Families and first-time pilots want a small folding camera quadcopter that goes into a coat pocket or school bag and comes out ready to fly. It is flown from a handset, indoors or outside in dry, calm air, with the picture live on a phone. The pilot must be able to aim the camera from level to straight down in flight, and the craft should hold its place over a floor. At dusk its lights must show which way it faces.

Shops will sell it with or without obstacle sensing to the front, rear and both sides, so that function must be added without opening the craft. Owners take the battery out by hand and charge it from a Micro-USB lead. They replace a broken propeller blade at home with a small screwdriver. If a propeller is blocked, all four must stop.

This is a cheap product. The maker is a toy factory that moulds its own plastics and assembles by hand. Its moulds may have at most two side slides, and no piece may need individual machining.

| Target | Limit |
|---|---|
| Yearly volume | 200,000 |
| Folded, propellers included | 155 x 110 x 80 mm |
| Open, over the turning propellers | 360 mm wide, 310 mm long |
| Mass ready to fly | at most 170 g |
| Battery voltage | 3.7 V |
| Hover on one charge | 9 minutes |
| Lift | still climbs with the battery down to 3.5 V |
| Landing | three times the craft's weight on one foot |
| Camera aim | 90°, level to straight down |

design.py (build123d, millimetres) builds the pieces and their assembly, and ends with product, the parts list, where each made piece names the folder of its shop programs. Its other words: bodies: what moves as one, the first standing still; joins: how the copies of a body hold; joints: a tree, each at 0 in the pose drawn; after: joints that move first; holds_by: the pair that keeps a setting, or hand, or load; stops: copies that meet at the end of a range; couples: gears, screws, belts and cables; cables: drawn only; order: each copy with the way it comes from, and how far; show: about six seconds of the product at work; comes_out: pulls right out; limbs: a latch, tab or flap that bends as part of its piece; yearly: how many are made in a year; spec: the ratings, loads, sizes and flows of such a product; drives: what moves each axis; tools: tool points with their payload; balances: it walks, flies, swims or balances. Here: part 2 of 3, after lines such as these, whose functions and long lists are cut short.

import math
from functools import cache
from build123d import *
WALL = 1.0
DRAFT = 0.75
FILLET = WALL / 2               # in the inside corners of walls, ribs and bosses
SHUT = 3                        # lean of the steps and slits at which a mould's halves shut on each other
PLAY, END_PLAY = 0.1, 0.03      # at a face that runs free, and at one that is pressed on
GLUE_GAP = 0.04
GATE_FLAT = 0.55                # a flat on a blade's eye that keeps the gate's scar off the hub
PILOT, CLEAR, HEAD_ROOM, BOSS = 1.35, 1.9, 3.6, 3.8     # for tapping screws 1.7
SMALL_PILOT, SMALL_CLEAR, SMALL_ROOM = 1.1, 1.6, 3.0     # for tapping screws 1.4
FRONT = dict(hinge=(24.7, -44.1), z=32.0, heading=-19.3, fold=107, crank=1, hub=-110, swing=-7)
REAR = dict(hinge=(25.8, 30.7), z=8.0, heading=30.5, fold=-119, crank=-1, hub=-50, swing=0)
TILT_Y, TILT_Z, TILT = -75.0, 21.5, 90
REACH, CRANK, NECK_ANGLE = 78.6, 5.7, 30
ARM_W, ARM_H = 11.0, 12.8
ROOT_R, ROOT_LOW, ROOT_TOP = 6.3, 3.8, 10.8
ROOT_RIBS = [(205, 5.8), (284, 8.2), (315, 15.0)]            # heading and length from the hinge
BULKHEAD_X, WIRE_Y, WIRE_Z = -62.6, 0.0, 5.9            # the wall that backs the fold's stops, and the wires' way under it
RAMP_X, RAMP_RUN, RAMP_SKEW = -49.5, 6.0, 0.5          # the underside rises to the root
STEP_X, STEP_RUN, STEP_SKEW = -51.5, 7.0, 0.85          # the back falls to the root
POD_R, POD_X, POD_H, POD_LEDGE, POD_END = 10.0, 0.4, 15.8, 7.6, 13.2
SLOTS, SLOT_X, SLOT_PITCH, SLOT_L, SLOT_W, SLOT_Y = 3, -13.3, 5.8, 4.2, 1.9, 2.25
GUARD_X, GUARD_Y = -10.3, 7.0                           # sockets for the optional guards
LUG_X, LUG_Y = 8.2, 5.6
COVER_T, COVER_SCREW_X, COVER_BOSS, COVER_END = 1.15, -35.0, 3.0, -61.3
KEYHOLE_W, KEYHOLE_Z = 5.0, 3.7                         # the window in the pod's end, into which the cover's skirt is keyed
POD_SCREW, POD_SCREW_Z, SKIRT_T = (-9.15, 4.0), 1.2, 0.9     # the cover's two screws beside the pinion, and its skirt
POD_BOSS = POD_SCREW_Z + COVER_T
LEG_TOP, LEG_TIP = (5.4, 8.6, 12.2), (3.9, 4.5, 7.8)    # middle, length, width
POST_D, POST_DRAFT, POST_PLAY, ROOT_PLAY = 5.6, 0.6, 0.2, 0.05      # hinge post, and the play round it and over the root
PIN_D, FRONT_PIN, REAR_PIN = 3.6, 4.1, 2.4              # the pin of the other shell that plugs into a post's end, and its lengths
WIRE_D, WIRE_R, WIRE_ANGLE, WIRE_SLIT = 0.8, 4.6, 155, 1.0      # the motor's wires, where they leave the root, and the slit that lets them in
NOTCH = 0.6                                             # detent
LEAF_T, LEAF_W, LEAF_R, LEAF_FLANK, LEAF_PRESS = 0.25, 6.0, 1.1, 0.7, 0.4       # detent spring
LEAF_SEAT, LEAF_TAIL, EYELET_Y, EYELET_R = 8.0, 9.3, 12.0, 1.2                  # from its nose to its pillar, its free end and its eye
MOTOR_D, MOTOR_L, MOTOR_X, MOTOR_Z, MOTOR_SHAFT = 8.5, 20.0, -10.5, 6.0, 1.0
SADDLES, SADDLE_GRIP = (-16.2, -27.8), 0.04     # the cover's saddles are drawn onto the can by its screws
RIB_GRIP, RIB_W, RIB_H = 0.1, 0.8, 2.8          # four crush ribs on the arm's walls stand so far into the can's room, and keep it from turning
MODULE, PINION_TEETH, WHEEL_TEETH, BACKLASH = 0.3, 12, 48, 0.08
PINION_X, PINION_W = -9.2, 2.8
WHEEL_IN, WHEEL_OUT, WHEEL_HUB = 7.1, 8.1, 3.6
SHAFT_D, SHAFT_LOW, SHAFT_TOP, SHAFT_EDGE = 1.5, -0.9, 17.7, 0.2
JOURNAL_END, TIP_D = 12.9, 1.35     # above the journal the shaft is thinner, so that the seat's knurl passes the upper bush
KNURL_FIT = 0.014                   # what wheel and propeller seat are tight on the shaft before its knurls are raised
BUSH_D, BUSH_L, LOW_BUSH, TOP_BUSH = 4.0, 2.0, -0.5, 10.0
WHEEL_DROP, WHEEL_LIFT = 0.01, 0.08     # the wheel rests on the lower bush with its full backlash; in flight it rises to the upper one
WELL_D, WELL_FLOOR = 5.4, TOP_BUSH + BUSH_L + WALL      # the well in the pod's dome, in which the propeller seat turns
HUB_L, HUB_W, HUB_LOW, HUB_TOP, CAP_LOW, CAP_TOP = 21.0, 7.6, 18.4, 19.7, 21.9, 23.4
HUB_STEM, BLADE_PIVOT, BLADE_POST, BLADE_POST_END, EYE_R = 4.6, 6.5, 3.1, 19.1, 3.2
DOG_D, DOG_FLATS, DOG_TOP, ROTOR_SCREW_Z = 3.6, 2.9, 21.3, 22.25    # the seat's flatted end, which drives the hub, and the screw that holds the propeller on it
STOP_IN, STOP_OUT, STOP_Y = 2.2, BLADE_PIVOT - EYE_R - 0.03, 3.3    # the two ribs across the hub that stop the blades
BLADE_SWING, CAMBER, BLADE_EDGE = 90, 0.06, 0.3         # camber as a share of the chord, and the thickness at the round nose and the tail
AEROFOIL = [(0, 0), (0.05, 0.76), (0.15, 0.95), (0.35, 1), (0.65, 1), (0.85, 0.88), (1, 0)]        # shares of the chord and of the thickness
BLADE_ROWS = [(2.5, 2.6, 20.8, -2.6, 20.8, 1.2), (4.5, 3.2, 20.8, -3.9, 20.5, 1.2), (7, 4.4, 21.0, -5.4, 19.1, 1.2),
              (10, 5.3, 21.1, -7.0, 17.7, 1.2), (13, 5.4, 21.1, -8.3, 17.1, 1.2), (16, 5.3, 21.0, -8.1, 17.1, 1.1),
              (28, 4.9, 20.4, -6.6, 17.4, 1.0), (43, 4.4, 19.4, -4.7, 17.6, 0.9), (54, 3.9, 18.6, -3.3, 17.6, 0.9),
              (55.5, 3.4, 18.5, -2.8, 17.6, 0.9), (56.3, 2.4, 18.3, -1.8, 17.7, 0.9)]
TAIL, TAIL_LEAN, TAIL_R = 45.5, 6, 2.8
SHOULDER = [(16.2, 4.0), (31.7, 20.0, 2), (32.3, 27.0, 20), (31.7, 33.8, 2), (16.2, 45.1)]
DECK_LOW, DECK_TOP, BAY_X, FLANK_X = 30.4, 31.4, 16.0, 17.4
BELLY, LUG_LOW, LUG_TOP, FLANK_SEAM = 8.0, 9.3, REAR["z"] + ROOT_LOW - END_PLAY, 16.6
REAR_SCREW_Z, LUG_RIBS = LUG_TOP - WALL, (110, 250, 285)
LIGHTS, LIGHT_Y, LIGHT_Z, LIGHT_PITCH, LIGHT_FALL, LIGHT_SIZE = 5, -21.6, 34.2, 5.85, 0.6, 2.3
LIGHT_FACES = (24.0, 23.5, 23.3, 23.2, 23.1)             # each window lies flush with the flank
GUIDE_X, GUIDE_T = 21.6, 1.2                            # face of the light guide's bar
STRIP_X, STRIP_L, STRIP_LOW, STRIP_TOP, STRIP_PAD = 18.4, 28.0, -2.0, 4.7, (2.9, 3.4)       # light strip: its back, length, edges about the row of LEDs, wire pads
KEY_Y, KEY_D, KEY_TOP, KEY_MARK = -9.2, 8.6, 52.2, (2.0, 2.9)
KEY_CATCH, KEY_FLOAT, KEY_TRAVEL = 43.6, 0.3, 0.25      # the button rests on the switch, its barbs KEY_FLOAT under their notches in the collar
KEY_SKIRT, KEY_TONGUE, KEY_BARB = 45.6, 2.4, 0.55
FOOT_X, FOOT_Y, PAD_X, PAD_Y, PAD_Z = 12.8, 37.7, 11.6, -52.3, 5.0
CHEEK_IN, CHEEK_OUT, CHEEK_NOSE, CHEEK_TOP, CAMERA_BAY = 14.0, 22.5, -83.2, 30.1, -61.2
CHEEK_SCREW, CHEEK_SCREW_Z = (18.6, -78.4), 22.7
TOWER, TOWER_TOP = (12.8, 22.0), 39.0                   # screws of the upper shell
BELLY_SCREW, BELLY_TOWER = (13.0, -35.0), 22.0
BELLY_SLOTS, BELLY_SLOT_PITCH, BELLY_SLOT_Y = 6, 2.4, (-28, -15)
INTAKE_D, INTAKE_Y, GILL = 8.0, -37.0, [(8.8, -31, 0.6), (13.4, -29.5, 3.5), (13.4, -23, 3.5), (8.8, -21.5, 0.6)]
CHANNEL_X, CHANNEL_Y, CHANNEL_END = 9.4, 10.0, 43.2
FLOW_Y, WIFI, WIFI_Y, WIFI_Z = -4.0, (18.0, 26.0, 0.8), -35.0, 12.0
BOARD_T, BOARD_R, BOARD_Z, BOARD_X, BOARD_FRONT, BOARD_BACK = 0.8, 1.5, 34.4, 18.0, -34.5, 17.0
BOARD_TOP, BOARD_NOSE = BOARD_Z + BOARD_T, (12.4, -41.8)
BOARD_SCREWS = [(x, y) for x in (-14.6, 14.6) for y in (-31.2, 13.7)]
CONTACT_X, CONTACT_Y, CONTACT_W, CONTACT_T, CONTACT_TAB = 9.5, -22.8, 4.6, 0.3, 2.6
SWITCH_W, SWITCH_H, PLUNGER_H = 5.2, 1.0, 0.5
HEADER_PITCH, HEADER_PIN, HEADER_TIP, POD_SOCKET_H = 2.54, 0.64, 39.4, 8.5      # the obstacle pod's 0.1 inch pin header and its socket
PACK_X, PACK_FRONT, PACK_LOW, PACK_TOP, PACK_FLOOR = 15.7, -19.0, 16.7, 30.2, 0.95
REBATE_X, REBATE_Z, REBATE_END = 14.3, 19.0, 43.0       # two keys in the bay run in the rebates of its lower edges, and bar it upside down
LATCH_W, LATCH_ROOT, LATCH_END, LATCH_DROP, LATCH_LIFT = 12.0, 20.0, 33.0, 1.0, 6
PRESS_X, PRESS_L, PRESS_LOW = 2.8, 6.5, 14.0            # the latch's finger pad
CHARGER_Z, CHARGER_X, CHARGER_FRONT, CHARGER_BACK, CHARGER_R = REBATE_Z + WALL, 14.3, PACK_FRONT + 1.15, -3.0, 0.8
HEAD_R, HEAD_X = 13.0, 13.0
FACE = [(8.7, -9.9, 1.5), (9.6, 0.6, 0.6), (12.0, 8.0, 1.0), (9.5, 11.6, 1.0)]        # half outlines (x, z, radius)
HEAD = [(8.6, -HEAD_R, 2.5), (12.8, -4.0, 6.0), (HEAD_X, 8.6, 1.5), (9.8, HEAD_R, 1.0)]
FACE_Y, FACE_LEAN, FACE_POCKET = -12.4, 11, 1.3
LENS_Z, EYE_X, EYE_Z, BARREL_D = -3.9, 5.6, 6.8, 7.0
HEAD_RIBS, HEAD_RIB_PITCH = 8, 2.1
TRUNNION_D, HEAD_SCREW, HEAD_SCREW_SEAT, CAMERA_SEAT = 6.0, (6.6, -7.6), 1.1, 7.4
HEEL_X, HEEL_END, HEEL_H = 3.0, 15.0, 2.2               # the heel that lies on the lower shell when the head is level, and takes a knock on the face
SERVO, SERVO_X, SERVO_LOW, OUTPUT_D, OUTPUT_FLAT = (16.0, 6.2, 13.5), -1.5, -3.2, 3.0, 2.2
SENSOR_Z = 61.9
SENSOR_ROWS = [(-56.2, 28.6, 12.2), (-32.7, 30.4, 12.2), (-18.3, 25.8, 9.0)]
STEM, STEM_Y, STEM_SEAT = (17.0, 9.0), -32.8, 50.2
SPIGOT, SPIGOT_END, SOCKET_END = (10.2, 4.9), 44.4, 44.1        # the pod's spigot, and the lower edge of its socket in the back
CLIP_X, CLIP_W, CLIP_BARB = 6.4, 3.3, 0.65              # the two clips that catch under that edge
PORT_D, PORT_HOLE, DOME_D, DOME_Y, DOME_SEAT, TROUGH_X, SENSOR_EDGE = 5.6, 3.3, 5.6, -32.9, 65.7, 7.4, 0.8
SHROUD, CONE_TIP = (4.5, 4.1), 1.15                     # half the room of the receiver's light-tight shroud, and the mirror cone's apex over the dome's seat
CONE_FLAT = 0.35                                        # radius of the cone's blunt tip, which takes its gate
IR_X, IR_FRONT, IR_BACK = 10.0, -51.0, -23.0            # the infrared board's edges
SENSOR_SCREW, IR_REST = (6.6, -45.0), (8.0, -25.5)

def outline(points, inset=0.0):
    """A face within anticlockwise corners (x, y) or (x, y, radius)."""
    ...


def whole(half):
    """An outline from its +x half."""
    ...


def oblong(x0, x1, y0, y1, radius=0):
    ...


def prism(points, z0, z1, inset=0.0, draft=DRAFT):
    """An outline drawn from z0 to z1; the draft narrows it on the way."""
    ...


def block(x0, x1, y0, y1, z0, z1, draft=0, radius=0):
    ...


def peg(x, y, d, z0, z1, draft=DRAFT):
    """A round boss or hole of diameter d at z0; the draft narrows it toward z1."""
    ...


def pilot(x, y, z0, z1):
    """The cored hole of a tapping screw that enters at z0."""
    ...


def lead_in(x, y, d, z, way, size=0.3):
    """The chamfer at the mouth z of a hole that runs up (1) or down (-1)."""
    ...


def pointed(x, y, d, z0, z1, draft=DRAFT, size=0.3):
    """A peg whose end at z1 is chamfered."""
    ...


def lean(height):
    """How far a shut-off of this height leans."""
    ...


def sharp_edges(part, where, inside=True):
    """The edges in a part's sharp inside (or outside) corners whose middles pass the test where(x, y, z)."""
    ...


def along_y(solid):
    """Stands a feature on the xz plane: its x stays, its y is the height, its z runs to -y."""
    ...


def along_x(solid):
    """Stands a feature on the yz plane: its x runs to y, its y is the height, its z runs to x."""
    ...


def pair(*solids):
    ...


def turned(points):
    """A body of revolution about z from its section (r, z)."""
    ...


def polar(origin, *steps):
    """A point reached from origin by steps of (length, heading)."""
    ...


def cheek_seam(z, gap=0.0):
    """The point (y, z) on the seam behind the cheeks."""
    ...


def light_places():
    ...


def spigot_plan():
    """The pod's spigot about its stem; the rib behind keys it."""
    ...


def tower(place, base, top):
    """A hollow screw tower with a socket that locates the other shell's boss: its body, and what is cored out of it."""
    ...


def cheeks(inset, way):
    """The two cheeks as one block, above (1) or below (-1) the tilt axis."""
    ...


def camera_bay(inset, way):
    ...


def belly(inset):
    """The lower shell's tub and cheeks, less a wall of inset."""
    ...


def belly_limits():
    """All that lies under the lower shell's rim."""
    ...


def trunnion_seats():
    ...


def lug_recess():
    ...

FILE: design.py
def make_lower_shell():
    with BuildPart() as lug:
        add(prism(SHOULDER, LUG_TOP, LUG_LOW, 0.2, 12))
        add(block(FLANK_X - 0.7, 40, 0, 50, 0, 20), mode=Mode.INTERSECT)
        add(lug_recess().solids(), mode=Mode.SUBTRACT)
    body, holes = tower(BELLY_SCREW, BELLY + 0.5, BELLY_TOWER)
    with BuildPart() as inside:
        add(belly(WALL))
        add([*pair(peg(*CHEEK_SCREW, BOSS + 0.2, 12, 23.5)), block(-16.6, -13, TILT_Y - 2.3, TILT_Y + 2.3, 11, 23.5, 0.6)], mode=Mode.SUBTRACT)
    with BuildPart() as shell:
        add(belly(0))
        add(pair(lug.part, block(FOOT_X - 1.7, FOOT_X + 1.7, FOOT_Y - 4, FOOT_Y + 4, BELLY + 0.5, 0, 3, 0.8)
                 & along_x(prism([(FOOT_Y - 2, -1), (FOOT_Y + 2, -1), (FOOT_Y + 4.1, BELLY + 1), (FOOT_Y - 4.1, BELLY + 1)], 0, 20, draft=0))))
        add(inside.part, mode=Mode.SUBTRACT)
        add(belly_limits(), mode=Mode.INTERSECT)
        add(block(-CHANNEL_X + 0.05, CHANNEL_X - 0.05, CHANNEL_END, 50, 10, 20), mode=Mode.SUBTRACT)
        # screw towers, pins of the rear hinges, the battery's ramped rails and its keys, seats of the WiFi module and the flow camera
        web = block(BELLY_SCREW[0], FLANK_X - 0.7, BELLY_SCREW[1] - 2.7, BELLY_SCREW[1] + 2.7, BELLY + WALL, FLANK_SEAM, DRAFT)
        rail = block(9.4, 10.6, -17.5, -8, BELLY + 0.5, FLANK_SEAM, DRAFT) - along_x(prism([(-7, FLANK_SEAM - 1.5), (-7, 18), (-13, 18), (-13, FLANK_SEAM + 0.5)], 5, 15, draft=0))
        key = block(REBATE_X + 0.15, PACK_X - 0.1, REBATE_END - 3.5, TAIL - 0.7, BELLY + 0.5, REBATE_Z - 0.3, 0.5) - block(10, 20, REBATE_END - 0.25, 50, FLANK_SEAM, 25)
        add(pair(body, web, rail, key, pointed(*REAR["hinge"], PIN_D, LUG_TOP, LUG_TOP + REAR_PIN, POST_DRAFT), block(6.6, 7.7, WIFI_Y - 9, WIFI_Y + 4, BELLY + 0.5, WIFI_Z, DRAFT)))
        add(block(-5.2, 5.2, FLOW_Y - 5.2, FLOW_Y + 5.2, BELLY + 0.5, BELLY + 3, DRAFT, 1))
        fillet(sharp_edges(shell.part, lambda x, y, z: abs(x) < REBATE_X + 0.5 and y > WIFI_Y - 10 and BELLY + WALL - PLAY < z < PRESS_LOW
                           or abs(x) < CHEEK_IN + 1.5 and y < CAMERA_BAY + 2 and z < TILT_Z - 0.5), FILLET)
        add(block(-4.1, 4.1, FLOW_Y - 4.1, FLOW_Y + 4.1, BELLY + WALL, 20), mode=Mode.SUBTRACT)
        add([*trunnion_seats(), block(-LATCH_W / 2 - 0.6, LATCH_W / 2 + 0.6, LATCH_END - 11, LATCH_END + 0.1, 14, 18, radius=0.5),
             block(-PRESS_X - 0.4, PRESS_X + 0.4, LATCH_END - 1, 50, 14, 18)], mode=Mode.SUBTRACT)
        add(pair(*holes, peg(*TOWER, 4, 6, 10, 0), pilot(*CHEEK_SCREW, TILT_Z, 16), peg(*REAR["hinge"], HEAD_ROOM, 8, REAR_SCREW_Z, 0), peg(*REAR["hinge"], CLEAR, 9, 16, 0)), mode=Mode.SUBTRACT)
        # the flow camera's window, and the air's ways to the WiFi module
        add([block(-3.5, 3.5, FLOW_Y - 2.6, FLOW_Y + 2.6, 6, 10, radius=0.5), peg(0, INTAKE_Y, INTAKE_D, 6, 10, 0), *pair(prism(GILL, 6, 10, draft=0))], mode=Mode.SUBTRACT)
        with GridLocations(BELLY_SLOT_PITCH, 0, BELLY_SLOTS, 1):
            add(block(-0.6, 0.6, *BELLY_SLOT_Y, 6, 10, radius=0.55), mode=Mode.SUBTRACT)
    return shell.part


def cheek_cover(inset):
    with BuildPart() as body:
        add([cheeks(inset, 1), block(inset + 0.1 - FLANK_X, FLANK_X - 0.1 - inset, -58, -35, TILT_Z - bool(inset), CHEEK_TOP - 0.15 - inset, 0.6)])
        add(camera_bay(inset, 1), mode=Mode.SUBTRACT)
    return body.part


def cheek_limits():
    return along_x(prism([(-100, 0), cheek_seam(0, PLAY), cheek_seam(40, PLAY), (-100, 40)], -40, 40, draft=0))


def heel_slot():
    return block(-HEEL_X - 0.8, HEEL_X + 0.8, CAMERA_BAY - 1.4, CAMERA_BAY + 3, TILT_Z - 1, TILT_Z + 6.8, SHUT)


def make_cheek_cover():
    with BuildPart() as inside:
        add(cheek_cover(WALL))
        add([*pair(peg(*CHEEK_SCREW, HEAD_ROOM + 2.3, 33, 19)), block(-16.6, -13, TILT_Y - 2.3, TILT_Y + 2.3, 32, 19, 0.6)], mode=Mode.SUBTRACT)
    with BuildPart() as cover:
        add(cheek_cover(0))
        add(inside.part, mode=Mode.SUBTRACT)
        add(cheek_limits(), mode=Mode.INTERSECT)
        add([*trunnion_seats(), heel_slot(), block(-15.2, 15.2, -55, -30, 26, 33, radius=2)], mode=Mode.SUBTRACT)
        add(pair(peg(*CHEEK_SCREW, HEAD_ROOM + 0.2, 32, CHEEK_SCREW_Z), peg(*CHEEK_SCREW, CLEAR, 20, 25, 0)), mode=Mode.SUBTRACT)
    return cover.part


def light_guide(side):
    """Along z, which points out of the flank; x runs to the tail on the left, to the nose on the right."""
    places = light_places()
    (y0, z0), (y1, z1) = places[0], places[-1]
    with BuildPart() as guide:
        add(prism([(y0 - 2, z0 - 1.5, 0.6), (y1 + 2, z1 - 1.9, 0.6), (y1 + 2, z1 + 1.5, 0.6), (y0 - 2, z0 + 1.9, 0.6)], GUIDE_X - GUIDE_T, GUIDE_X))
        for (y, z), face in zip(places, LIGHT_FACES):
            half = LIGHT_SIZE / 2 - 0.04
            add(prism(oblong(y - half, y + half, z - half, z + half, 0.5), GUIDE_X, face, draft=0))
        if side < 0:
            mirror(about=Plane.YZ, mode=Mode.REPLACE)
    return guide.part


def make_left_light_guide():
    return light_guide(1)


def make_right_light_guide():
    return light_guide(-1)


def strip_plan():
    return oblong(-STRIP_L / 2, STRIP_L / 2, STRIP_LOW, STRIP_TOP, CHARGER_R)


def make_light_strip():
    with BuildPart() as board:
        add(prism(strip_plan(), 0, BOARD_T, draft=0))
    return board.part


def key_slits():
    """They free the button's two tongues, which narrow toward their barbs."""
    return [block(-7, 7, way * (KEY_TONGUE / 2 - 0.3), way * (KEY_TONGUE / 2 + 1.5), KEY_CATCH - 3, KEY_TOP - 2.2, SHUT) - block(-2.4, 2.4, -5, 5, 0, 60) for way in (-1, 1)]


def key_tab():
    """The place of the tab that takes the button's gate below the collar in which it slides."""
    return block(-1.1, 1.1, KEY_D / 2 - 2, 8, KEY_SKIRT + 0.5, KEY_CATCH - 1.6, SHUT)


def make_power_button():
    """It snaps in from outside."""
    r, foot, low = KEY_D / 2, BOARD_TOP + SWITCH_H + PLUNGER_H, KEY_CATCH - 1.6
    with BuildPart() as button:
        add(turned([(0, foot), (1.1, foot), (1.25, KEY_TOP - 1.2), (r - 1.1, KEY_TOP - 1.2), (r - 0.95, low), (r - 0.1, low), (r + KEY_BARB, KEY_CATCH - 0.4), (r + KEY_BARB, KEY_CATCH),
                    (r, KEY_CATCH), (r - 0.09, KEY_TOP, 0.4), (0, KEY_TOP)]))
        add([*key_slits(), *(block(-7, 7, way * (KEY_TONGUE / 2 + 0.5), way * 7, low - 1, KEY_SKIRT) for way in (-1, 1))], mode=Mode.SUBTRACT)
        add(turned([(r - 0.93, low), (r + 0.04, low), (r, KEY_SKIRT), (r - 0.98, KEY_SKIRT)]) & key_tab())
        with BuildSketch(Plane.XY.offset(KEY_TOP)):
            Circle(KEY_MARK[1])
            Circle(KEY_MARK[0], mode=Mode.SUBTRACT)
            with Locations((0, -KEY_MARK[0])):
                Rectangle(2.6, KEY_MARK[1], mode=Mode.SUBTRACT)
            with Locations((0, -1.3)):
                SlotOverall(3.8, 0.9, rotation=90)
        extrude(amount=-0.25, mode=Mode.SUBTRACT)
    return button.part


# ---------------------------------------------------------------- arms
def arm_plan():
    """The beam with its cranked root, on the side +y."""
    half, hinge, slant = ARM_W / 2, (-REACH, CRANK), math.radians(NECK_ANGLE)
    knee = lambda y, side: (-REACH + (side * ROOT_R - (y - CRANK) * math.cos(slant)) / math.sin(slant), y, 8)
    heel = [(*polar(hinge, (ROOT_R, 180 - NECK_ANGLE), (ROOT_R, side * 90 - NECK_ANGLE)), ROOT_R) for side in (1, -1)]
    return [(-3, -7.9), (-3, 7.9), (-20, half, 40), knee(half, 1), *heel, knee(-half, -1), (-20, -half, 40)]


def pod_plan():
    """An egg: a large circle round the rotor and a smaller one outboard."""
    small = 7.6
    slant = math.asin((POD_R - small) / (POD_END - small - POD_X))
    inner, outer = POD_R * math.tan(math.pi / 4 + slant / 2), small * math.tan(math.pi / 4 - slant / 2)
    return [(POD_X - POD_R, -inner, POD_R), (POD_END, -outer, small), (POD_END, outer, small), (POD_X - POD_R, inner, POD_R)]


def skewed(side, skew, inset=0.0):
    """A side view (x, z) drawn across the arm at a slant."""
    return Solid.extrude(Pos(-40 * skew, -40) * (Plane.XZ * outline(side, inset)), (80 * skew, 80, 0))


def under_arm(rise=0.0):
    """All that lies under the arm's underside."""
    side = [(-130, -50), (60, -50), (60, 0), (RAMP_X, 0), (RAMP_X - RAMP_RUN, ROOT_LOW), (-130, ROOT_LOW)]
    return skewed(side, RAMP_SKEW, -rise)


@cache
def arm_body(inset):
    """The arm and its pod, less a wall of inset; the room inside is open below."""
    low, slope = -2.0 * bool(inset), math.tan(math.radians(DRAFT))
    with BuildPart() as body:
        add(prism(arm_plan(), low, ARM_H - inset, inset + low * slope))
        if not inset:
            fillet(body.edges().group_by(Axis.Z)[-1], 1.4)
        add(skewed([(-130, ROOT_TOP), (STEP_X - STEP_RUN, ROOT_TOP), (STEP_X + STEP_RUN, 2 * ARM_H - ROOT_TOP), (-130, 20)], STEP_SKEW, -inset), mode=Mode.SUBTRACT)
        if inset:
            fillet(sharp_edges(body.part, lambda x, y, z: z > POD_LEDGE, inside=False), 1.6 - inset)
        add(prism(pod_plan(), low, POD_LEDGE - inset, inset + low * slope))
        r = POD_R - 0.2 - inset
        add(Pos(POD_X, 0) * turned([(0, 4), (r + 0.05, 4), (r - 0.2, POD_H - inset, 3.4 - inset), (0, POD_H - inset)]))
    return body.part


def notch_headings(arm):
    """Where the detent's nose, which points out of the body, meets the rim of an arm cranked to +y."""
    return [arm["crank"] * (180 - arm["heading"] - fold) for fold in (0, arm["fold"])]


def keyhole():
    half = KEYHOLE_W / 2 + lean(1.5)
    return block(POD_R + 0.4, POD_END + 2, -half, half, POD_LEDGE + 1, KEYHOLE_Z, SHUT)


def cooling_slots(z0, z1):
    return [block(x - SLOT_L / 2, x + SLOT_L / 2, y - SLOT_W / 2, y + SLOT_W / 2, z0, z1, radius=0.5)
            for x in (SLOT_X - k * SLOT_PITCH for k in range(SLOTS)) for y in (-SLOT_Y, SLOT_Y)]


def motor_room():
    return along_x(peg(0, MOTOR_Z, MOTOR_D, MOTOR_X - MOTOR_L, MOTOR_X, 0))


def motor_ribs():
    """The pointed ribs at the ends of the arm's saddles, between which the can is pressed; they lead it in from below."""
    y, low, top = MOTOR_D / 2 - RIB_GRIP, MOTOR_Z - RIB_H / 2, MOTOR_Z + RIB_H / 2
    side = [(y, top), (y, low + 1), (y + 0.35, low), (y + WALL, low), (y + WALL, top)]
    plan = [(0, y), *whole([(RIB_W / 2, y + RIB_W / 2), (RIB_W / 2, y + WALL)])]
    ribs = [Pos(x, 0) * (prism(plan, low, top, draft=0) & along_x(prism(side, -RIB_W, RIB_W, draft=0))) for x in SADDLES]
    return [*ribs, *(rib.mirror(Plane.XZ) for rib in ribs)]


def hinge_bore(place):
    """The bore and its lead-in: a front arm goes down over its post, a rear one up."""
    mouth, way = (ROOT_LOW, 1) if place is FRONT else (ROOT_TOP, -1)
    return [peg(-REACH, CRANK, POST_D + POST_PLAY + 0.02, mouth - way, mouth + way * (ROOT_TOP - ROOT_LOW + 1), POST_DRAFT), lead_in(-REACH, CRANK, POST_D + POST_PLAY, mouth, way, 0.2)]


def wire_way():
    """The wires' hole in the root's top, and the slit through the rim by which they are laid in with their plug on."""
    at, half = Pos(-REACH, CRANK) * Rot(0, 0, WIRE_ANGLE), WIRE_SLIT / 2 + lean(ROOT_TOP - ROOT_LOW)
    return [at * block(WIRE_R - 0.6, WIRE_R + 0.6, -1.1, 1.1, ROOT_TOP - 1.2, ARM_H, radius=0.55),
            at * block(WIRE_R - 0.3, ROOT_R + 1, -half, half, ROOT_LOW - 1, ROOT_TOP + 1, SHUT)]

def pod_screws():
    return [(POD_SCREW[0], way * POD_SCREW[1]) for way in (-1, 1)]


def root_rib(width, x0, x1):
    """A rib along x that hangs from the roof of an arm's root, with a fillet on each side."""
    roof_z, half = ROOT_TOP - WALL + 0.02, width / 2
    return along_x(prism(whole([(half - 0.03, ROOT_LOW), (half + 0.04, roof_z, FILLET), (half + 0.55, roof_z), (half + 0.55, ARM_H)]), x0, x1, draft=0))


@cache
def plain_arm():
    """What all four arms share."""
    hinge, top = (-REACH, CRANK), ARM_H + 1
    back = MOTOR_X - MOTOR_L
    with BuildPart() as inside:
        add(arm_body(WALL))
        add([peg(*hinge, POST_D + 2.2, top, ROOT_LOW, POST_DRAFT), peg(COVER_SCREW_X, 0, BOSS + 0.2, top, COVER_BOSS)], mode=Mode.SUBTRACT)
        add([peg(0, 0, 9.4, POD_H, POD_H - 1.6), peg(0, 0, WELL_D + 2.1, POD_H, WELL_FLOOR - WALL), peg(0, 0, BUSH_D + 2.1, POD_H, TOP_BUSH)], mode=Mode.SUBTRACT)
        fillet(sharp_edges(inside.part, lambda x, y, z: z > POD_LEDGE and math.dist((x, y), hinge) < POST_D, inside=False), FILLET)
        add([Pos(hinge) * Rot(0, 0, angle) * root_rib(1.05, 0, length) for angle, length in ROOT_RIBS], mode=Mode.SUBTRACT)
        wire_slot = along_x(prism([(WIRE_Y - 0.6, 0), (WIRE_Y + 0.6, 0), (WIRE_Y + 0.5, WIRE_Z + 1.1, 0.45), (WIRE_Y - 0.5, WIRE_Z + 1.1, 0.45)], -70, -55, draft=0))
        add(Pos(BULKHEAD_X, 0) * Rot(0, 0, 90) * root_rib(2.1, -8, 8) - wire_slot, mode=Mode.SUBTRACT)
        # the motor's saddles and end walls, and the bosses of the cover's screws
        add([block(x - 0.55, x + 0.55, -8, 8, top, MOTOR_Z, 0.6) for x in SADDLES], mode=Mode.SUBTRACT)
        add([block(MOTOR_X - 0.03, MOTOR_X + 1.15, -8, 8, top, POD_BOSS + 0.1, 0.6) - along_x(prism([(-2.5, 0), (2.5, 0), (2.3, MOTOR_Z + 2.3, 2), (-2.3, MOTOR_Z + 2.3, 2)], -20, 0, draft=0)),
             block(back - 1.1, back + 0.02, -8, 8, top, MOTOR_Z + 2, 0.6), *(peg(*p, 3.2, top, POD_BOSS, 0.5) for p in pod_screws())], mode=Mode.SUBTRACT)
        fillet(sharp_edges(inside.part, lambda x, y, z: z > MOTOR_Z + PLAY and COVER_SCREW_X - 3 < x < SADDLES[1] + 1, inside=False), FILLET)
        fillet(sharp_edges(inside.part, lambda x, y, z: z > MOTOR_Z + PLAY and abs(x - SADDLES[0]) < 1, inside=False), 0.3)
    with BuildPart() as part:
        add(arm_body(0))
        for way in (-1, 1):
            add([peg(GUARD_X, way * GUARD_Y, 3.8, 0, 4.7), Pos(GUARD_X, way * GUARD_Y) * turned([(0, 4), (1.45, 4), (1.35, ARM_H - 0.4, 0.8), (0, ARM_H - 0.4)]),
                 Pos(LUG_X, way * LUG_Y) * turned([(0, POD_LEDGE - 0.5), (1.55, POD_LEDGE - 0.5), (1.45, 12.2, 0.5), (0, 12.2)])])
        add([inside.part, under_arm()], mode=Mode.SUBTRACT)
        add([*cooling_slots(ARM_H - 1.5, top), keyhole(), peg(0, 0, 7.6, POD_H + 1, POD_H - 0.6, 10), peg(0, 0, WELL_D, POD_H, WELL_FLOOR), motor_room()], mode=Mode.SUBTRACT)
        add([peg(GUARD_X, y, 1.5, -1, 3.6, 0) for y in (-GUARD_Y - 0.1, GUARD_Y + 0.1)], mode=Mode.SUBTRACT)
        # bores of the bush and the screws, and the wires' way out
        add([peg(0, 0, BUSH_D - 0.04, TOP_BUSH, TOP_BUSH + BUSH_L, 0), peg(0, 0, 2.4, TOP_BUSH, POD_H, 0), pilot(COVER_SCREW_X, 0, COVER_BOSS, 10),
             *(peg(*p, SMALL_PILOT + 0.05, POD_BOSS, 7, 0.5) for p in pod_screws()), *wire_way()], mode=Mode.SUBTRACT)
        add(motor_ribs())
    return part.part


def notches(place):
    return [polar((-REACH, CRANK), (ROOT_R - 0.1 - NOTCH + LEAF_R + LEAF_T, heading)) for heading in notch_headings(place)]


def arm(place, side):
    """The arm of the front or rear place, on the left (1) or right (-1)."""
    rim = peg(-REACH, CRANK, 2 * ROOT_R - 1.2, ROOT_LOW, ROOT_TOP - 0.5, 0)
    with BuildPart() as part:
        add(plain_arm())
        # the detent's two notches, backed from inside, with a lead-in for its spring
        notch = 2 * (LEAF_R + LEAF_T) + 0.1
        add([peg(*p, 4.5, ROOT_TOP, ROOT_LOW) & rim for p in notches(place)])
        add([*(peg(*p, notch, ARM_H, ROOT_LOW - 1) for p in notches(place)), *hinge_bore(place)], mode=Mode.SUBTRACT)
        add([lead_in(*p, notch - 0.15, *((ROOT_LOW, 1) if place is FRONT else (ROOT_TOP, -1)), 0.45) for p in notches(place)], mode=Mode.SUBTRACT)
        if place["crank"] * side < 0:
            mirror(about=Plane.XZ, mode=Mode.REPLACE)
    return part.part


def make_front_left_arm():
    return arm(FRONT, 1)


def make_front_right_arm():
    return arm(FRONT, -1)


def make_rear_left_arm():
    return arm(REAR, 1)


def make_rear_right_arm():
    return arm(REAR, -1)


def leg(inset, z0, z1):
    """The front leg between two heights, less a wall of inset."""
    ovals = []
    for z in (z0, z1):
        x, length, width = (a + (b - a) * -z / FRONT["z"] for a, b in zip(LEG_TOP, LEG_TIP))
        shift = inset * (0.45 - 0.1 * -z / FRONT["z"])
        ovals.append(Wire([Edge.make_ellipse(width / 2 - inset, length / 2 - inset - shift, Plane((x + shift, 0, z), x_dir=(0, 1, 0), z_dir=(0, 0, 1)))]))
    return Solid.make_loft(ovals, ruled=True)


def cover_screw_rooms(grow=0.0):
    """The pockets of the two screws beside the pinion, open to the cover's edges."""
    x, r = POD_SCREW[0], SMALL_ROOM / 2 + grow
    return [block(x - r, x + r, way * (POD_SCREW[1] - r), way * 9, -1, POD_SCREW_Z + grow, radius=r - 0.05) for way in (-1, 1)]


def arm_cover(place, side):
    """The cover under an arm; a front one carries the leg."""
    gap, seat = WALL + 0.08, POD_LEDGE - WALL
    plans = lambda z0, z1, inset, draft: prism(arm_plan(), z0, z1, inset + 0.06, draft) + prism(pod_plan(), z0, z1, inset, draft)
    with BuildPart() as skirt:      # it stiffens the cover, and leads the leg's load into the pod's wall
        add(plans(0, POD_LEDGE - 0.1, gap, DRAFT))
        add(plans(POD_LEDGE, 0.5, gap + SKIRT_T + 0.1, 0.5), mode=Mode.SUBTRACT)
        add(along_y(prism([(POD_SCREW[0] + 1.7, 0.6), (20, 0.6), (20, seat), (5, seat), (POD_SCREW[0] + 1.7, POD_BOSS + 0.6)], -12, 12, draft=0))
            + block(POD_R, 20, 0.25 - KEYHOLE_W / 2, KEYHOLE_W / 2 - 0.25, seat - 1, POD_LEDGE, DRAFT), mode=Mode.INTERSECT)
    with BuildPart() as cover:
        add(plans(0, ROOT_LOW + 2, gap, DRAFT))
        add(under_arm(COVER_T).fuse(*cover_screw_rooms(COVER_T)), mode=Mode.INTERSECT)
        add([under_arm(), block(-100, COVER_END, -20, 20, -5, 10)], mode=Mode.SUBTRACT)
        add([block(-5.2, -3.8, -1.6, 1.6, 0.5, -3.4, 2), peg(0, 0, BUSH_D + 2, 0.5, LOW_BUSH - WALL)])
        # seat of the lower bush, the motor's saddles and the screw tower
        add([skirt.part, peg(0, 0, BUSH_D + 2, 0.5, LOW_BUSH + BUSH_L), peg(COVER_SCREW_X, 0, HEAD_ROOM + 2.2, 0.5, COVER_BOSS)])
        add([block(x - 0.6, x + 0.6, -3.6, 3.6, 0.5, 3.2, 0.6) for x in SADDLES])
        if place is FRONT:
            add(leg(0, 0, -FRONT["z"]))
            fillet(cover.edges().group_by(Axis.Z)[0], 0.6)
            add(leg(WALL, 1.5, 2.5 - FRONT["z"]), mode=Mode.SUBTRACT)
        add([Pos(0, 0, SADDLE_GRIP) * motor_room(), *cooling_slots(-1, 1.5), block(-8.6, -5.6, -1.7, 1.7, -1, 2, radius=0.6)], mode=Mode.SUBTRACT)
        add([peg(0, 0, BUSH_D - 0.04, LOW_BUSH, 4, 0), peg(0, 0, 2.0, LOW_BUSH - 2, 2, 0)], mode=Mode.SUBTRACT)
        add([peg(COVER_SCREW_X, 0, HEAD_ROOM, -1, COVER_BOSS - WALL, 0), peg(COVER_SCREW_X, 0, CLEAR, 0, 4, 0),
             *cover_screw_rooms(), *(peg(*p, SMALL_CLEAR, 0, 4, 0) for p in pod_screws())], mode=Mode.SUBTRACT)
        if place["crank"] * side < 0:
            mirror(about=Plane.XZ, mode=Mode.REPLACE)
    return cover.part


def make_front_left_leg():
    return arm_cover(FRONT, 1)


def make_front_right_leg():
    return arm_cover(FRONT, -1)


def make_rear_left_cover():
    return arm_cover(REAR, 1)


def make_rear_right_cover():
    return arm_cover(REAR, -1)


def strip(steps, thickness, width):
    """A strip bent in the xz plane, width along y, from the origin along x with its underside on z = 0. steps: flats and, between them, bends (angle up, radius)."""
    here, heading, edges = Vector(0, thickness / 2), 0, ([], [])
    beside = lambda point, angle, way: point + Vector(0, way * thickness / 2).rotate(Axis.Z, angle)
    for k, step in enumerate(steps):
        if k % 2:
            angle, radius = step
            centre = here + Vector(0, math.copysign(radius + thickness / 2, angle)).rotate(Axis.Z, heading)
            path = [(centre + (here - centre).rotate(Axis.Z, angle * f), heading + angle * f) for f in (0, 0.5, 1)]
        else:
            path = [(here, heading), (here + Vector(step, 0).rotate(Axis.Z, heading), heading)]
        for side, way in zip(edges, (-1, 1)):
            side.append((Edge.make_three_point_arc if k % 2 else Edge.make_line)(*(beside(*p, way) for p in path)))
        here, heading = path[-1]
    ends = [Edge.make_line(edges[0][k] @ t, edges[1][k] @ t) for k, t in ((0, 0), (-1, 1))]
    return Solid.extrude(Pos(0, width / 2) * (Plane.XZ * Face(Wire([*edges[0], ends[1], *edges[1][::-1], ends[0]]))), (0, -width, 0))


def leaf_steps():
    nose = (2 * (LEAF_R + LEAF_T / 2) + LEAF_FLANK) * math.sqrt(0.5)
    return [LEAF_TAIL - nose, (45, LEAF_R), LEAF_FLANK, (-90, LEAF_R), LEAF_FLANK, (45, LEAF_R), EYELET_Y - nose, (280, EYELET_R), 0.25]


def make_detent_spring():
    with BuildPart() as spring:
        add(strip(leaf_steps(), LEAF_T, LEAF_W))
    return spring.part


# ---------------------------------------------------------------- rotor drive
def involute(angle):
    return math.tan(angle) - angle


def half_tooth(radius):
    """Half the angle that a tooth of the pinion fills at this radius, and the pressure angle there."""
    base = MODULE * PINION_TEETH / 2 * math.cos(math.radians(20))
    pressure = math.acos(min(base / radius, 1))
    return math.pi / 2 / PINION_TEETH + involute(math.radians(20)) - involute(pressure), pressure


def make_pinion():
    pitch = MODULE * PINION_TEETH / 2
    root, tip, base = pitch - 1.1 * MODULE, pitch + MODULE, pitch * math.cos(math.radians(20))
    flank = [(r, math.degrees(half_tooth(r)[0] - BACKLASH / 4 / pitch)) for r in (root, base, (base + tip) / 2, tip)]
    with BuildPart() as pinion:
        with BuildSketch():
            with BuildLine():
                for k in range(PINION_TEETH):
                    up, down, coming = ([polar((0, 0), (r, 90 + 360 * n / PINION_TEETH + way * a)) for r, a in flank] for n, way in ((k, -1), (k, 1), (k + 1, -1)))
                    Line(*up[:2])
                    ThreePointArc(*up[1:])
                    Line(up[3], down[3])
                    ThreePointArc(*down[:0:-1])
                    Polyline(down[1], down[0], coming[0])
            make_face()
            Circle(MOTOR_SHAFT / 2 - 0.015, mode=Mode.SUBTRACT)
        extrude(amount=PINION_W)
    return pinion.part


def wheel_heights():
    """Tips and roots of the crown wheel's teeth, which hang over the pinion."""
    pitch = MOTOR_Z + MODULE * PINION_TEETH / 2
    return pitch - 0.7 * MODULE, pitch + 1.5 * MODULE


def make_crown_wheel():
    tips, roots = wheel_heights()
    sections = []
    for r in (WHEEL_IN, WHEEL_OUT - 0.05):      # the flanks lie flatter toward the rim
        rolling = r * PINION_TEETH / WHEEL_TEETH
        angle, pressure = half_tooth(rolling)
        half = lambda z: math.pi * r / WHEEL_TEETH - rolling * angle - BACKLASH / 4 + (z - MOTOR_Z - rolling) * math.tan(pressure)
        sections.append(Wire.make_polygon([(r, way * half(z), z) for way, z in ((-1, tips), (1, tips), (1, roots), (-1, roots))]))
    hub, low, top = WHEEL_HUB / 2, LOW_BUSH + BUSH_L + WHEEL_DROP, TOP_BUSH - WHEEL_LIFT
    with BuildPart() as wheel:
        add(turned([(SHAFT_D / 2 + 0.2, low), (hub - 0.1, low), (hub, roots), (WHEEL_OUT, roots), (WHEEL_OUT, roots + 0.9), (hub, roots + 0.9), (hub - 0.05, top),
                    ((SHAFT_D - KNURL_FIT) / 2, top), ((SHAFT_D - KNURL_FIT) / 2, low + 0.3)]))
        with PolarLocations(0, WHEEL_TEETH, start_angle=180 / WHEEL_TEETH):
            add(Solid.make_loft(sections, ruled=True))
        with PolarLocations(4.4, 4):
            add(peg(0, 0, 2.8, roots - 1, roots + 2, 0), mode=Mode.SUBTRACT)
    return wheel.part


def shaft_section():
    r, tip = SHAFT_D / 2, TIP_D / 2
    return [(0, SHAFT_LOW), (r - SHAFT_EDGE, SHAFT_LOW), (r, SHAFT_LOW + SHAFT_EDGE), (r, JOURNAL_END), (tip, JOURNAL_END + SHAFT_EDGE),
            (tip, SHAFT_TOP - SHAFT_EDGE), (tip - SHAFT_EDGE, SHAFT_TOP), (0, SHAFT_TOP)]


def make_rotor_shaft():
    with BuildPart() as shaft:
        with BuildSketch(Plane.XZ):
            Polygon(*shaft_section(), align=None)
        revolve(axis=Axis.Z)
    return shaft.part


def make_bush():
    with BuildPart() as bush:
        add(peg(0, 0, BUSH_D, 0, BUSH_L, 0))
        chamfer(bush.edges().filter_by(GeomType.CIRCLE), 0.2)
        add(peg(0, 0, SHAFT_D + 0.04, 0, BUSH_L, 0), mode=Mode.SUBTRACT)
    return bush.part


def make_motor():
    """Along z, its front face on z = 0."""
    with BuildPart() as can:
        add(peg(0, 0, MOTOR_D, 0, -MOTOR_L, 0))
        chamfer(can.edges().filter_by(GeomType.CIRCLE), 0.3)
        add([peg(0, 0, 3, 0, 0.4, 0)])
        add(peg(0, 0, MOTOR_SHAFT + 0.04, 1, -MOTOR_L + 2, 0), mode=Mode.SUBTRACT)
    return can.part


def make_motor_shaft():
    with BuildPart() as shaft:
        add(peg(0, 0, MOTOR_SHAFT, 5, -MOTOR_L + 2.1, 0))
    return shaft.part


# ---------------------------------------------------------------- propellers
def hub_plan():
    return oblong(-HUB_L / 2, HUB_L / 2, -HUB_W / 2, HUB_W / 2, 3.4)


def dog(z0, z1, play=0.0):
    """The flatted end of the propeller seat."""
    return peg(0, 0, DOG_D + play, z0, z1, 0.5) & block(-(DOG_FLATS + play) / 2, (DOG_FLATS + play) / 2, -3, 3, z0, z1, 0.5)


def make_propeller_seat():
    """It stays on the shaft; one screw from above frees the propeller, whose blades can then be changed."""
    low = WELL_FLOOR + 0.3
    with BuildPart() as seat:
        add([peg(0, 0, HUB_STEM, HUB_LOW, low), dog(HUB_LOW, DOG_TOP)])
        chamfer(seat.faces().sort_by(Axis.Z)[-1].edges(), 0.25)
        add([peg(0, 0, TIP_D - KNURL_FIT, low, SHAFT_TOP, 0), lead_in(0, 0, TIP_D - KNURL_FIT, low, 1), peg(0, 0, SMALL_PILOT, low, DOG_TOP, 0)], mode=Mode.SUBTRACT)
    return seat.part


def make_hub():
    with BuildPart() as hub:
        add(prism(hub_plan(), HUB_TOP, HUB_LOW, draft=2))
        add(pair(block(STOP_IN, STOP_OUT, -STOP_Y, STOP_Y, HUB_TOP, CAP_LOW)))
        add(dog(HUB_LOW, HUB_TOP, 0.06), mode=Mode.SUBTRACT)
        with Locations((-BLADE_PIVOT, 0), (BLADE_PIVOT, 0)):
            add([peg(0, 0, SMALL_CLEAR, 17, 21, 0), peg(0, 0, BLADE_POST + 0.1, BLADE_POST_END, 21, 0)], mode=Mode.SUBTRACT)
    return hub.part


def make_hub_cap():
    with BuildPart() as cap:
        add(prism(hub_plan(), CAP_LOW, CAP_TOP, draft=3))
        with BuildSketch(Plane.XY.offset(CAP_TOP)):
            add(outline(hub_plan(), 0.95))
            Rectangle(HUB_L, 0.9, mode=Mode.SUBTRACT)
            with Locations(*((x, 0) for x in (-BLADE_PIVOT, -3.3, 3.3, BLADE_PIVOT))):
                Rectangle(0.9, HUB_W, mode=Mode.SUBTRACT)
            Circle(2.1, mode=Mode.SUBTRACT)
        extrude(amount=-0.5, mode=Mode.SUBTRACT)
        add(block(0.04 - STOP_IN, STOP_IN - 0.04, -STOP_Y, STOP_Y, CAP_LOW, DOG_TOP))      # it backs the tops of the hub's ribs
        add([peg(0, 0, SMALL_ROOM - 0.15, ROTOR_SCREW_Z, CAP_TOP, 0), peg(0, 0, SMALL_CLEAR, DOG_TOP, CAP_TOP, 0)], mode=Mode.SUBTRACT)
        with Locations((-BLADE_PIVOT, 0), (BLADE_PIVOT, 0)):
            add(peg(0, 0, BLADE_POST, CAP_LOW, BLADE_POST_END, 0))
            add(peg(0, 0, SMALL_PILOT, BLADE_POST_END, CAP_LOW + 0.5, 0), mode=Mode.SUBTRACT)
    return cap.part


def camber(row, share):
    """The point (x, y, z) on a blade's mean line, share of the chord behind the leading edge."""
    x, y0, z0, y1, z1, _ = row
    return Vector(x, y0 + (y1 - y0) * share, z0 + (z1 - z0) * share + 4 * CAMBER * (y0 - y1) * share * (1 - share))


def blade(way):
    """A blade that turns anticlockwise (1) or clockwise (-1), from its pivot along x."""
    sections, low, top = [], HUB_TOP + PLAY, CAP_LOW - PLAY
    for row in BLADE_ROWS:
        skins = [[camber(row, share) + (0, 0, side * max(row[5] * full, BLADE_EDGE) / 2) for share, full in AEROFOIL] for side in (1, -1)]
        nose = Edge.make_three_point_arc(skins[1][0], camber(row, 0) + (0, BLADE_EDGE / 3, 0), skins[0][0])
        sections.append([Edge.make_spline(skins[0]), Edge.make_line(skins[0][-1], skins[1][-1]), Edge.make_spline(skins[1][::-1]), nose])
    with BuildPart() as part:
        add(Solid.make_loft([Wire(edges) for edges in sections], ruled=True))
        add(prism([(-EYE_R, -EYE_R, EYE_R), (5.5, -EYE_R, 8), (11.4, 0, 1), (5.5, EYE_R, 8), (-EYE_R, EYE_R, EYE_R)], low, top, draft=0))
        add([peg(0, 0, BLADE_POST + 0.25, low, top, 0), block(-5, GATE_FLAT - EYE_R, -3, 3, low, top)], mode=Mode.SUBTRACT)
        if way < 0:
            mirror(about=Plane.XZ, mode=Mode.REPLACE)
    return part.part


def make_anticlockwise_blade():
    return blade(1)


def make_clockwise_blade():
    return blade(-1)


# ---------------------------------------------------------------- camera head, about its tilt axis
def face_plane(depth=0.0):
    """The head's leaning face; its x is the craft's, its y runs up and its z forward."""
    return Pos(0, FACE_Y + depth) * Rot(90 + FACE_LEAN, 0, 0)


def head_front(inset):
    head, face = (whole([(x, z, max(r, 1.9 * inset)) for x, z, r in half]) for half in (HEAD, FACE))
    rear = Pos(0, bool(inset) * 0.1) * (Plane.XZ * outline(head, inset))
    front = face_plane(inset + FACE_POCKET * bool(inset)) * outline(face, inset)
    return Solid.make_loft([rear.outer_wire(), front.outer_wire()], ruled=True)


def head_back(inset):
    return along_y(prism(whole(HEAD), bool(inset) * 0.1, -HEAD_R - 1, inset, 1.5)) & along_x(peg(0, 0, 2 * (HEAD_R - 0.05 - inset), -20, 20, 0))


def rib_places():
    return [(k - (HEAD_RIBS - 1) / 2) * HEAD_RIB_PITCH for k in range(HEAD_RIBS)]


def trunnions(y0, y1):
    """Halves of the hollow trunnion on the left and the collar on the right, and their bores."""
    half = block(-20, 20, y0, y1, -10, 10)
    return ([along_x(peg(0, 0, TRUNNION_D, 11.9, 15.7, 0)) & half, along_x(peg(0, 0, 5.6, -11.9, -CHEEK_IN + 0.15, 0)) & half],
            [along_x(peg(0, 0, TRUNNION_D - 2, 9, 17, 0)), along_x(peg(0, 0, OUTPUT_D + 0.3, -10, -17, 0))])


def servo_ribs(y0, y1):
    return [along_y(block(x - 0.75, x + 0.75, 2, 8.5, -y0, -y1, 0.6)) for x in (SERVO_X - 5.5, SERVO_X + 5.5)]


def make_camera_front():
    eye = [(0.5, 3.3), (8.6, 1.4), (10.9, 7.9), (9.0, 10.6), (0.5, 10.6)]
    mouth = [(-7.8, -8.9), (7.8, -8.9), (8.5, 0.2), (0, 2.2), (-8.5, 0.2)]
    with BuildPart() as inside:
        add(head_front(WALL))
        add(servo_ribs(-14, -SERVO[1] / 2), mode=Mode.SUBTRACT)
        fillet(sharp_edges(inside.part, lambda x, y, z: y < -8, inside=False), FILLET)
        add([*pair(along_y(peg(*HEAD_SCREW, 3.4, 12, -1))), along_y(peg(0, LENS_Z, BARREL_D + 2.1, 12, CAMERA_SEAT))], mode=Mode.SUBTRACT)
    outer, bores = trunnions(-10, 0)
    with BuildPart() as front:
        add([head_front(0), *outer])
        add([along_x(prism([(0, HEAD_R - 0.5), (0, HEAD_R + 0.3), (-8.4, HEAD_R - 0.55), (-8.8, HEAD_R - 1.2)], x - 0.55, x + 0.55, draft=0)) for x in rib_places()])
        add([inside.part, *bores], mode=Mode.SUBTRACT)
        add([*pair(face_plane() * prism(eye, 0.1, -FACE_POCKET, draft=25)), face_plane() * prism(mouth, 0.1, -FACE_POCKET, draft=25)], mode=Mode.SUBTRACT)
        # the two dummy lenses
        ring = turned([(0, -1.5), (2.9, -1.5), (2.5, -0.5), (2.0, -0.5), (1.7, -0.95), (1.2, -0.95), (0.8, -0.6), (0, -0.5)])
        add([*pair(face_plane() * Pos(EYE_X, EYE_Z) * ring), along_y(peg(0, LENS_Z, BARREL_D + 2, 9.0, 10.9, 5))])
        add([along_y(peg(0, LENS_Z, BARREL_D + 0.1, 7, 13, 0)), *pair(along_y(peg(*HEAD_SCREW, SMALL_PILOT, -1, 5, 0)))], mode=Mode.SUBTRACT)
    return front.part


def make_camera_back():
    with BuildPart() as inside:
        add(head_back(WALL))
        add([*pair(along_y(peg(*HEAD_SCREW, 5.3, -14, 1))), *servo_ribs(14, SERVO[1] / 2)], mode=Mode.SUBTRACT)
    outer, bores = trunnions(0, 10)
    with BuildPart() as rear:
        add([head_back(0), *outer, along_y(block(-HEEL_X, HEEL_X, 0, HEEL_H, 0.6 - HEAD_R, -HEEL_END, 0.5))])
        add([along_x(peg(0, 0, 2 * HEAD_R + 0.6, x - 0.55, x + 0.55, 0)) & along_x(prism([(0, 0), (14, 14), (0, 14)], -20, 20, draft=0)) for x in rib_places()])
        add([inside.part, *bores, *pair(along_y(peg(*HEAD_SCREW, 3.3, -14, -HEAD_SCREW_SEAT)), along_y(peg(*HEAD_SCREW, SMALL_CLEAR, -2, 1, 0)))], mode=Mode.SUBTRACT)
    return rear.part


def make_nose_camera():
    """Along z, the shoulder of its barrel on z = 0."""
    with BuildPart() as camera:
        add([block(-4.25, 4.25, -4.25, 4.25, 0, -3.2), turned([(0, 0), (BARREL_D / 2, 0), (BARREL_D / 2, 3.3), (2.8, 3.3), (1.6, 2.6), (0.8, 2.9), (0, 3.0)])])
    return camera.part


def make_flow_camera():
    with BuildPart() as camera:
        add([block(-4, 4, -4, 4, 0, 3), peg(0, 0, 5, 0, -0.9, 0)])
    return camera.part


def make_servo():
    with BuildPart() as case:
        add(block(SERVO_X - SERVO[0] / 2, SERVO_X + SERVO[0] / 2, -SERVO[1] / 2, SERVO[1] / 2, SERVO_LOW, SERVO_LOW + SERVO[2], radius=0.4))
        add(along_x(peg(0, 0, OUTPUT_D + 0.06, -12, -5, 0)), mode=Mode.SUBTRACT)
    return case.part


def make_servo_output():
    with BuildPart() as output:
        add(along_x(peg(0, 0, OUTPUT_D, -5.05, -16.5, 0)))
        add([block(-18, -CHEEK_IN + 0.1, way * OUTPUT_FLAT / 2, way * 3, -3, 3) for way in (-1, 1)], mode=Mode.SUBTRACT)
    return output.part


def make_wifi_module():
    with BuildPart() as module:
        add([block(-WIFI[0] / 2, WIFI[0] / 2, -WIFI[1] / 2, WIFI[1] / 2, 0, WIFI[2], radius=1), block(-5, 5, -5, 5, 0, 1.9), block(-7, -1, 6.5, 10.5, 0, 1.7)])
        add([block(-7.5, 0.5, -12.8, -9, 0, 2.2), block(2, 7.5, -12.8, -9, 0, 3.6), block(1, 8, 9, 12.8, 0, 2.2)])      # sockets of the cameras and the supply
    return module.part


# ---------------------------------------------------------------- obstacle pod
def sensor_body(inset):
    y, w, h = SENSOR_ROWS[2]
    rows = [(SENSOR_ROWS[0][0] - 1, *SENSOR_ROWS[0][1:]), SENSOR_ROWS[1], (y - SENSOR_EDGE, w + 0.25, h + 0.15), (y, w - 2 * SENSOR_EDGE + 0.25, h - 2 * SENSOR_EDGE + 0.15)]
    ovals = [Pos(0, y, SENSOR_Z) * (Plane.XZ * outline(oblong(-w / 2, w / 2, -h / 2, h / 2, h / 2 - 0.4), inset)) for y, w, h in rows]
    # the middle of the roof runs straight from face to tail, sunk between the shoulders
    (y0, _, h0), (y1, _, h1) = SENSOR_ROWS[0], SENSOR_ROWS[2]
    trough = along_y(prism(whole([(TROUGH_X, 0), (TROUGH_X + 5, 4)]), 5, y0 - y1 - 5, -inset, 0))
    fall = math.degrees(math.atan2((h0 - h1) / 2, y1 - y0))
    return Solid.make_loft([oval.outer_wire() for oval in ovals], ruled=True) - Pos(0, y0, SENSOR_Z + h0 / 2 + 0.1) * Rot(-fall, 0, 0) * trough


def sensor_limits(way, inset=0.0):
    """One half, between the face and the rear wall."""
    return block(-30, 30, SENSOR_ROWS[0][0] + WALL - 3 * inset, SENSOR_ROWS[2][0] - 0.1 - inset, SENSOR_Z - way * bool(inset), SENSOR_Z + way * 18, DRAFT)


def ports(d, start):
    side, rear = SENSOR_ROWS[1], SENSOR_ROWS[2]
    return [*pair(along_x(peg(side[0], SENSOR_Z, d, side[1] / 2 - start, side[1] / 2 + 1, 0))), along_y(peg(0, SENSOR_Z, d, start - rear[0], -rear[0] - 1.3, 0))]


def sensor_half(way):
    with BuildPart() as half:
        add(sensor_body(0) & sensor_limits(way))
        add([port & block(-30, 30, -60, 0, SENSOR_Z, SENSOR_Z + way * 5) for port in ports(PORT_D, 2)])
        add(sensor_body(WALL) & sensor_limits(way, WALL), mode=Mode.SUBTRACT)
        fillet(sharp_edges(half.part, lambda x, y, z: -WALL - 0.3 < y - SENSOR_ROWS[2][0] < -WALL), FILLET)
        add(ports(PORT_HOLE, 3), mode=Mode.SUBTRACT)
    return half.part


def ir_board_z():
    """Underside and top of the infrared board, on which the emitters' legs lie."""
    return SENSOR_Z - 0.25 - BOARD_T, SENSOR_Z - 0.25


def make_pod_top():
    roof_z = SENSOR_Z + SENSOR_ROWS[0][2] / 2
    with BuildPart() as top:
        add(sensor_half(1))
        add(pair(peg(*SENSOR_SCREW, 3.3, roof_z - 0.8, ir_board_z()[1]), peg(*IR_REST, 1.8, roof_z - 1.5, ir_board_z()[1])))
        # the shroud stands on the board round the receiver, and keeps the emitters' stray light from it
        shroud = oblong(-SHROUD[0], SHROUD[0], DOME_Y - SHROUD[1], DOME_Y + SHROUD[1], 1)
        add(prism(shroud, roof_z - 1.4, ir_board_z()[1], -WALL - 0.1))
        add(prism(shroud, ir_board_z()[1], DOME_SEAT), mode=Mode.SUBTRACT)
        fillet(sharp_edges(top.part, lambda x, y, z: abs(x) < SHROUD[0] + 1.5 and abs(y - DOME_Y) < SHROUD[1] + 1.5), 0.8 * FILLET)
        add([peg(0, DOME_Y, DOME_D + 0.1, SENSOR_Z, roof_z + 1, 0), *pair(peg(*SENSOR_SCREW, SMALL_PILOT, SENSOR_Z - 1, roof_z - 1.8, 0))], mode=Mode.SUBTRACT)
    return top.part

def clip_taper(play=0.0):
    """A clip, and the window over its barb, narrow toward the tip."""
    half = CLIP_W / 2 + play + lean(2)
    return block(0, 15, STEM_Y - half, STEM_Y + half, STEM_SEAT + 2, 40, SHUT)


def stem_bores():
    """The bore that guides the pin header, and the windows over the clips' barbs."""
    x, y = 1.5 * HEADER_PITCH + 0.2, HEADER_PITCH / 2 + 0.2
    return [block(-x, x, STEM_Y - y, STEM_Y + y, STEM_SEAT + 1.5, SPIGOT_END - 1, 0.6),
            *pair(block(SPIGOT[0] / 2 - 0.15, CLIP_X + 0.02, STEM_Y - 3, STEM_Y + 3, STEM_SEAT + 1.5, SOCKET_END + 0.2, 0.5) & clip_taper(0.02))]


def clip():
    """The left clip; its barb slopes both ways, so that a hand pulls the pod out with about 12 N."""
    side = [(CLIP_X, STEM_SEAT), (CLIP_X - 0.06, SOCKET_END + 0.15), (CLIP_X - CLIP_BARB, SOCKET_END - 0.45), (CLIP_X - CLIP_BARB, SOCKET_END - 0.75),
            (CLIP_X + 0.2, SOCKET_END - 2.3), (CLIP_X + 0.95, SOCKET_END - 2.3), (CLIP_X + 1.05, STEM_SEAT)]
    return along_y(prism(side, -STEM_Y - 3, -STEM_Y + 3, draft=0)) & clip_taper()


def stem_room():
    return block(1 - STEM[0] / 2, STEM[0] / 2 - 1, STEM_Y + 1 - STEM[1] / 2, STEM_Y + STEM[1] / 2 - 1, 58.5, STEM_SEAT + 1.1, DRAFT, 0.6)


def make_pod_base():
    floor, board = SENSOR_Z - SENSOR_ROWS[0][2] / 2, ir_board_z()[0]
    with BuildPart() as base:
        add(sensor_half(-1))
        add([block(-STEM[0] / 2, STEM[0] / 2, STEM_Y - STEM[1] / 2, STEM_Y + STEM[1] / 2, floor + 0.8, STEM_SEAT, DRAFT, 1),
             prism(spigot_plan(), STEM_SEAT, SPIGOT_END, draft=0.5)])
        chamfer(base.edges().group_by(Axis.Z)[0], 0.3)
        add(pair(peg(*SENSOR_SCREW, 5.1, floor + 0.5, board), peg(*IR_REST, 1.8, floor + 1.3, board)))
        add(stem_room(), mode=Mode.SUBTRACT)
        fillet(sharp_edges(base.part, lambda x, y, z: abs(x) < IR_X and y < IR_BACK and (z > floor + 0.7 or STEM_SEAT + 1 < z < STEM_SEAT + 2)), FILLET)
        add([*stem_bores(), *pair(peg(*SENSOR_SCREW, 3.1, floor - 1, board - WALL), peg(*SENSOR_SCREW, SMALL_CLEAR, floor, SENSOR_Z, 0))], mode=Mode.SUBTRACT)
        add(pair(clip()))
    return base.part


def make_pod_face():
    """Along z, its back on the pod's mouth."""
    _, w, h = SENSOR_ROWS[0]
    oval = oblong(-w / 2, w / 2, -h / 2, h / 2, h / 2 - 0.4)
    with BuildPart() as face:
        add([prism(oval, 0, 1.3, draft=5), prism(oval, 0, -1.2, WALL + 0.05, 1)])
        add([prism(oval, 1.4, 1.0, 1.0, 10), prism(oval, -1.3, 0, 2 * WALL + 0.05, 1)], mode=Mode.SUBTRACT)
        add([peg(0, 0, PORT_D, 1, 1.4, 10), peg(0, 0, PORT_D - 0.3, 0, -2.9)])      # the sleeve behind takes the front emitter
        add([peg(0, 0, PORT_HOLE + 0.5, 0.3, 2, 0), peg(0, 0, PORT_HOLE, -4, 1, 0), lead_in(0, 0, PORT_HOLE, -2.9, 1)], mode=Mode.SUBTRACT)
    return face.part


def make_sensor_dome():
    """Its flange's top on z = 0."""
    r = DOME_D / 2
    with BuildPart() as dome:
        add(turned([(r - 1, -1), (r + 1, -1), (r + 1, 0), (r, 0), (r - 0.05, 4.5, r - 0.2), (0, 4.5), (0, 3.45), (r - 1.1, 3.45, r - 1.25)]))
    return dome.part


def cone_rim():
    """Radius and height of the mirror cone's edge, over the dome's seat."""
    r = DOME_D / 2 - 1.3
    return r, CONE_TIP + r


def make_mirror_cone():
    """It hangs in the dome's crown, and turns echoes from all round down into the receiver."""
    r, z = cone_rim()
    with BuildPart() as cone:
        with BuildSketch(Plane.XZ):
            with BuildLine():
                Polyline((0, 3.45 - GLUE_GAP), (0, CONE_TIP + CONE_FLAT), (CONE_FLAT, CONE_TIP + CONE_FLAT), (r, z))
                Line((0, 3.45 - GLUE_GAP), (0.2, 3.45 - GLUE_GAP))
                TangentArc((0.2, 3.45 - GLUE_GAP), (r, z), tangent=(1, 0))
            make_face()
        revolve(axis=Axis.Z)
    return cone.part


def bare_board(plan, holes):
    with BuildPart() as board:
        add(prism(plan, 0, BOARD_T, draft=0))
        add([peg(*p, SMALL_CLEAR, -1, 2, 0) for p in holes], mode=Mode.SUBTRACT)
    return board.part


def infrared_plan():
    return oblong(-IR_X, IR_X, IR_FRONT, IR_BACK, BOARD_R)


def make_infrared_board():
    return bare_board(infrared_plan(), [(way * SENSOR_SCREW[0], SENSOR_SCREW[1]) for way in (-1, 1)])


# ---------------------------------------------------------------- flight board and battery
def flight_plan():
    return whole([(*BOARD_NOSE, BOARD_R), (BOARD_NOSE[0], BOARD_FRONT, BOARD_R), (BOARD_X, BOARD_FRONT, BOARD_R), (BOARD_X, BOARD_BACK, BOARD_R)])


def make_flight_board():
    with BuildPart() as board:
        add(bare_board(flight_plan(), BOARD_SCREWS))
        with BuildSketch():
            with Locations((-CONTACT_X, CONTACT_Y), (CONTACT_X, CONTACT_Y)):
                SlotOverall(CONTACT_TAB + 0.6, 0.6)
        extrude(amount=BOARD_T, mode=Mode.SUBTRACT)
    return board.part
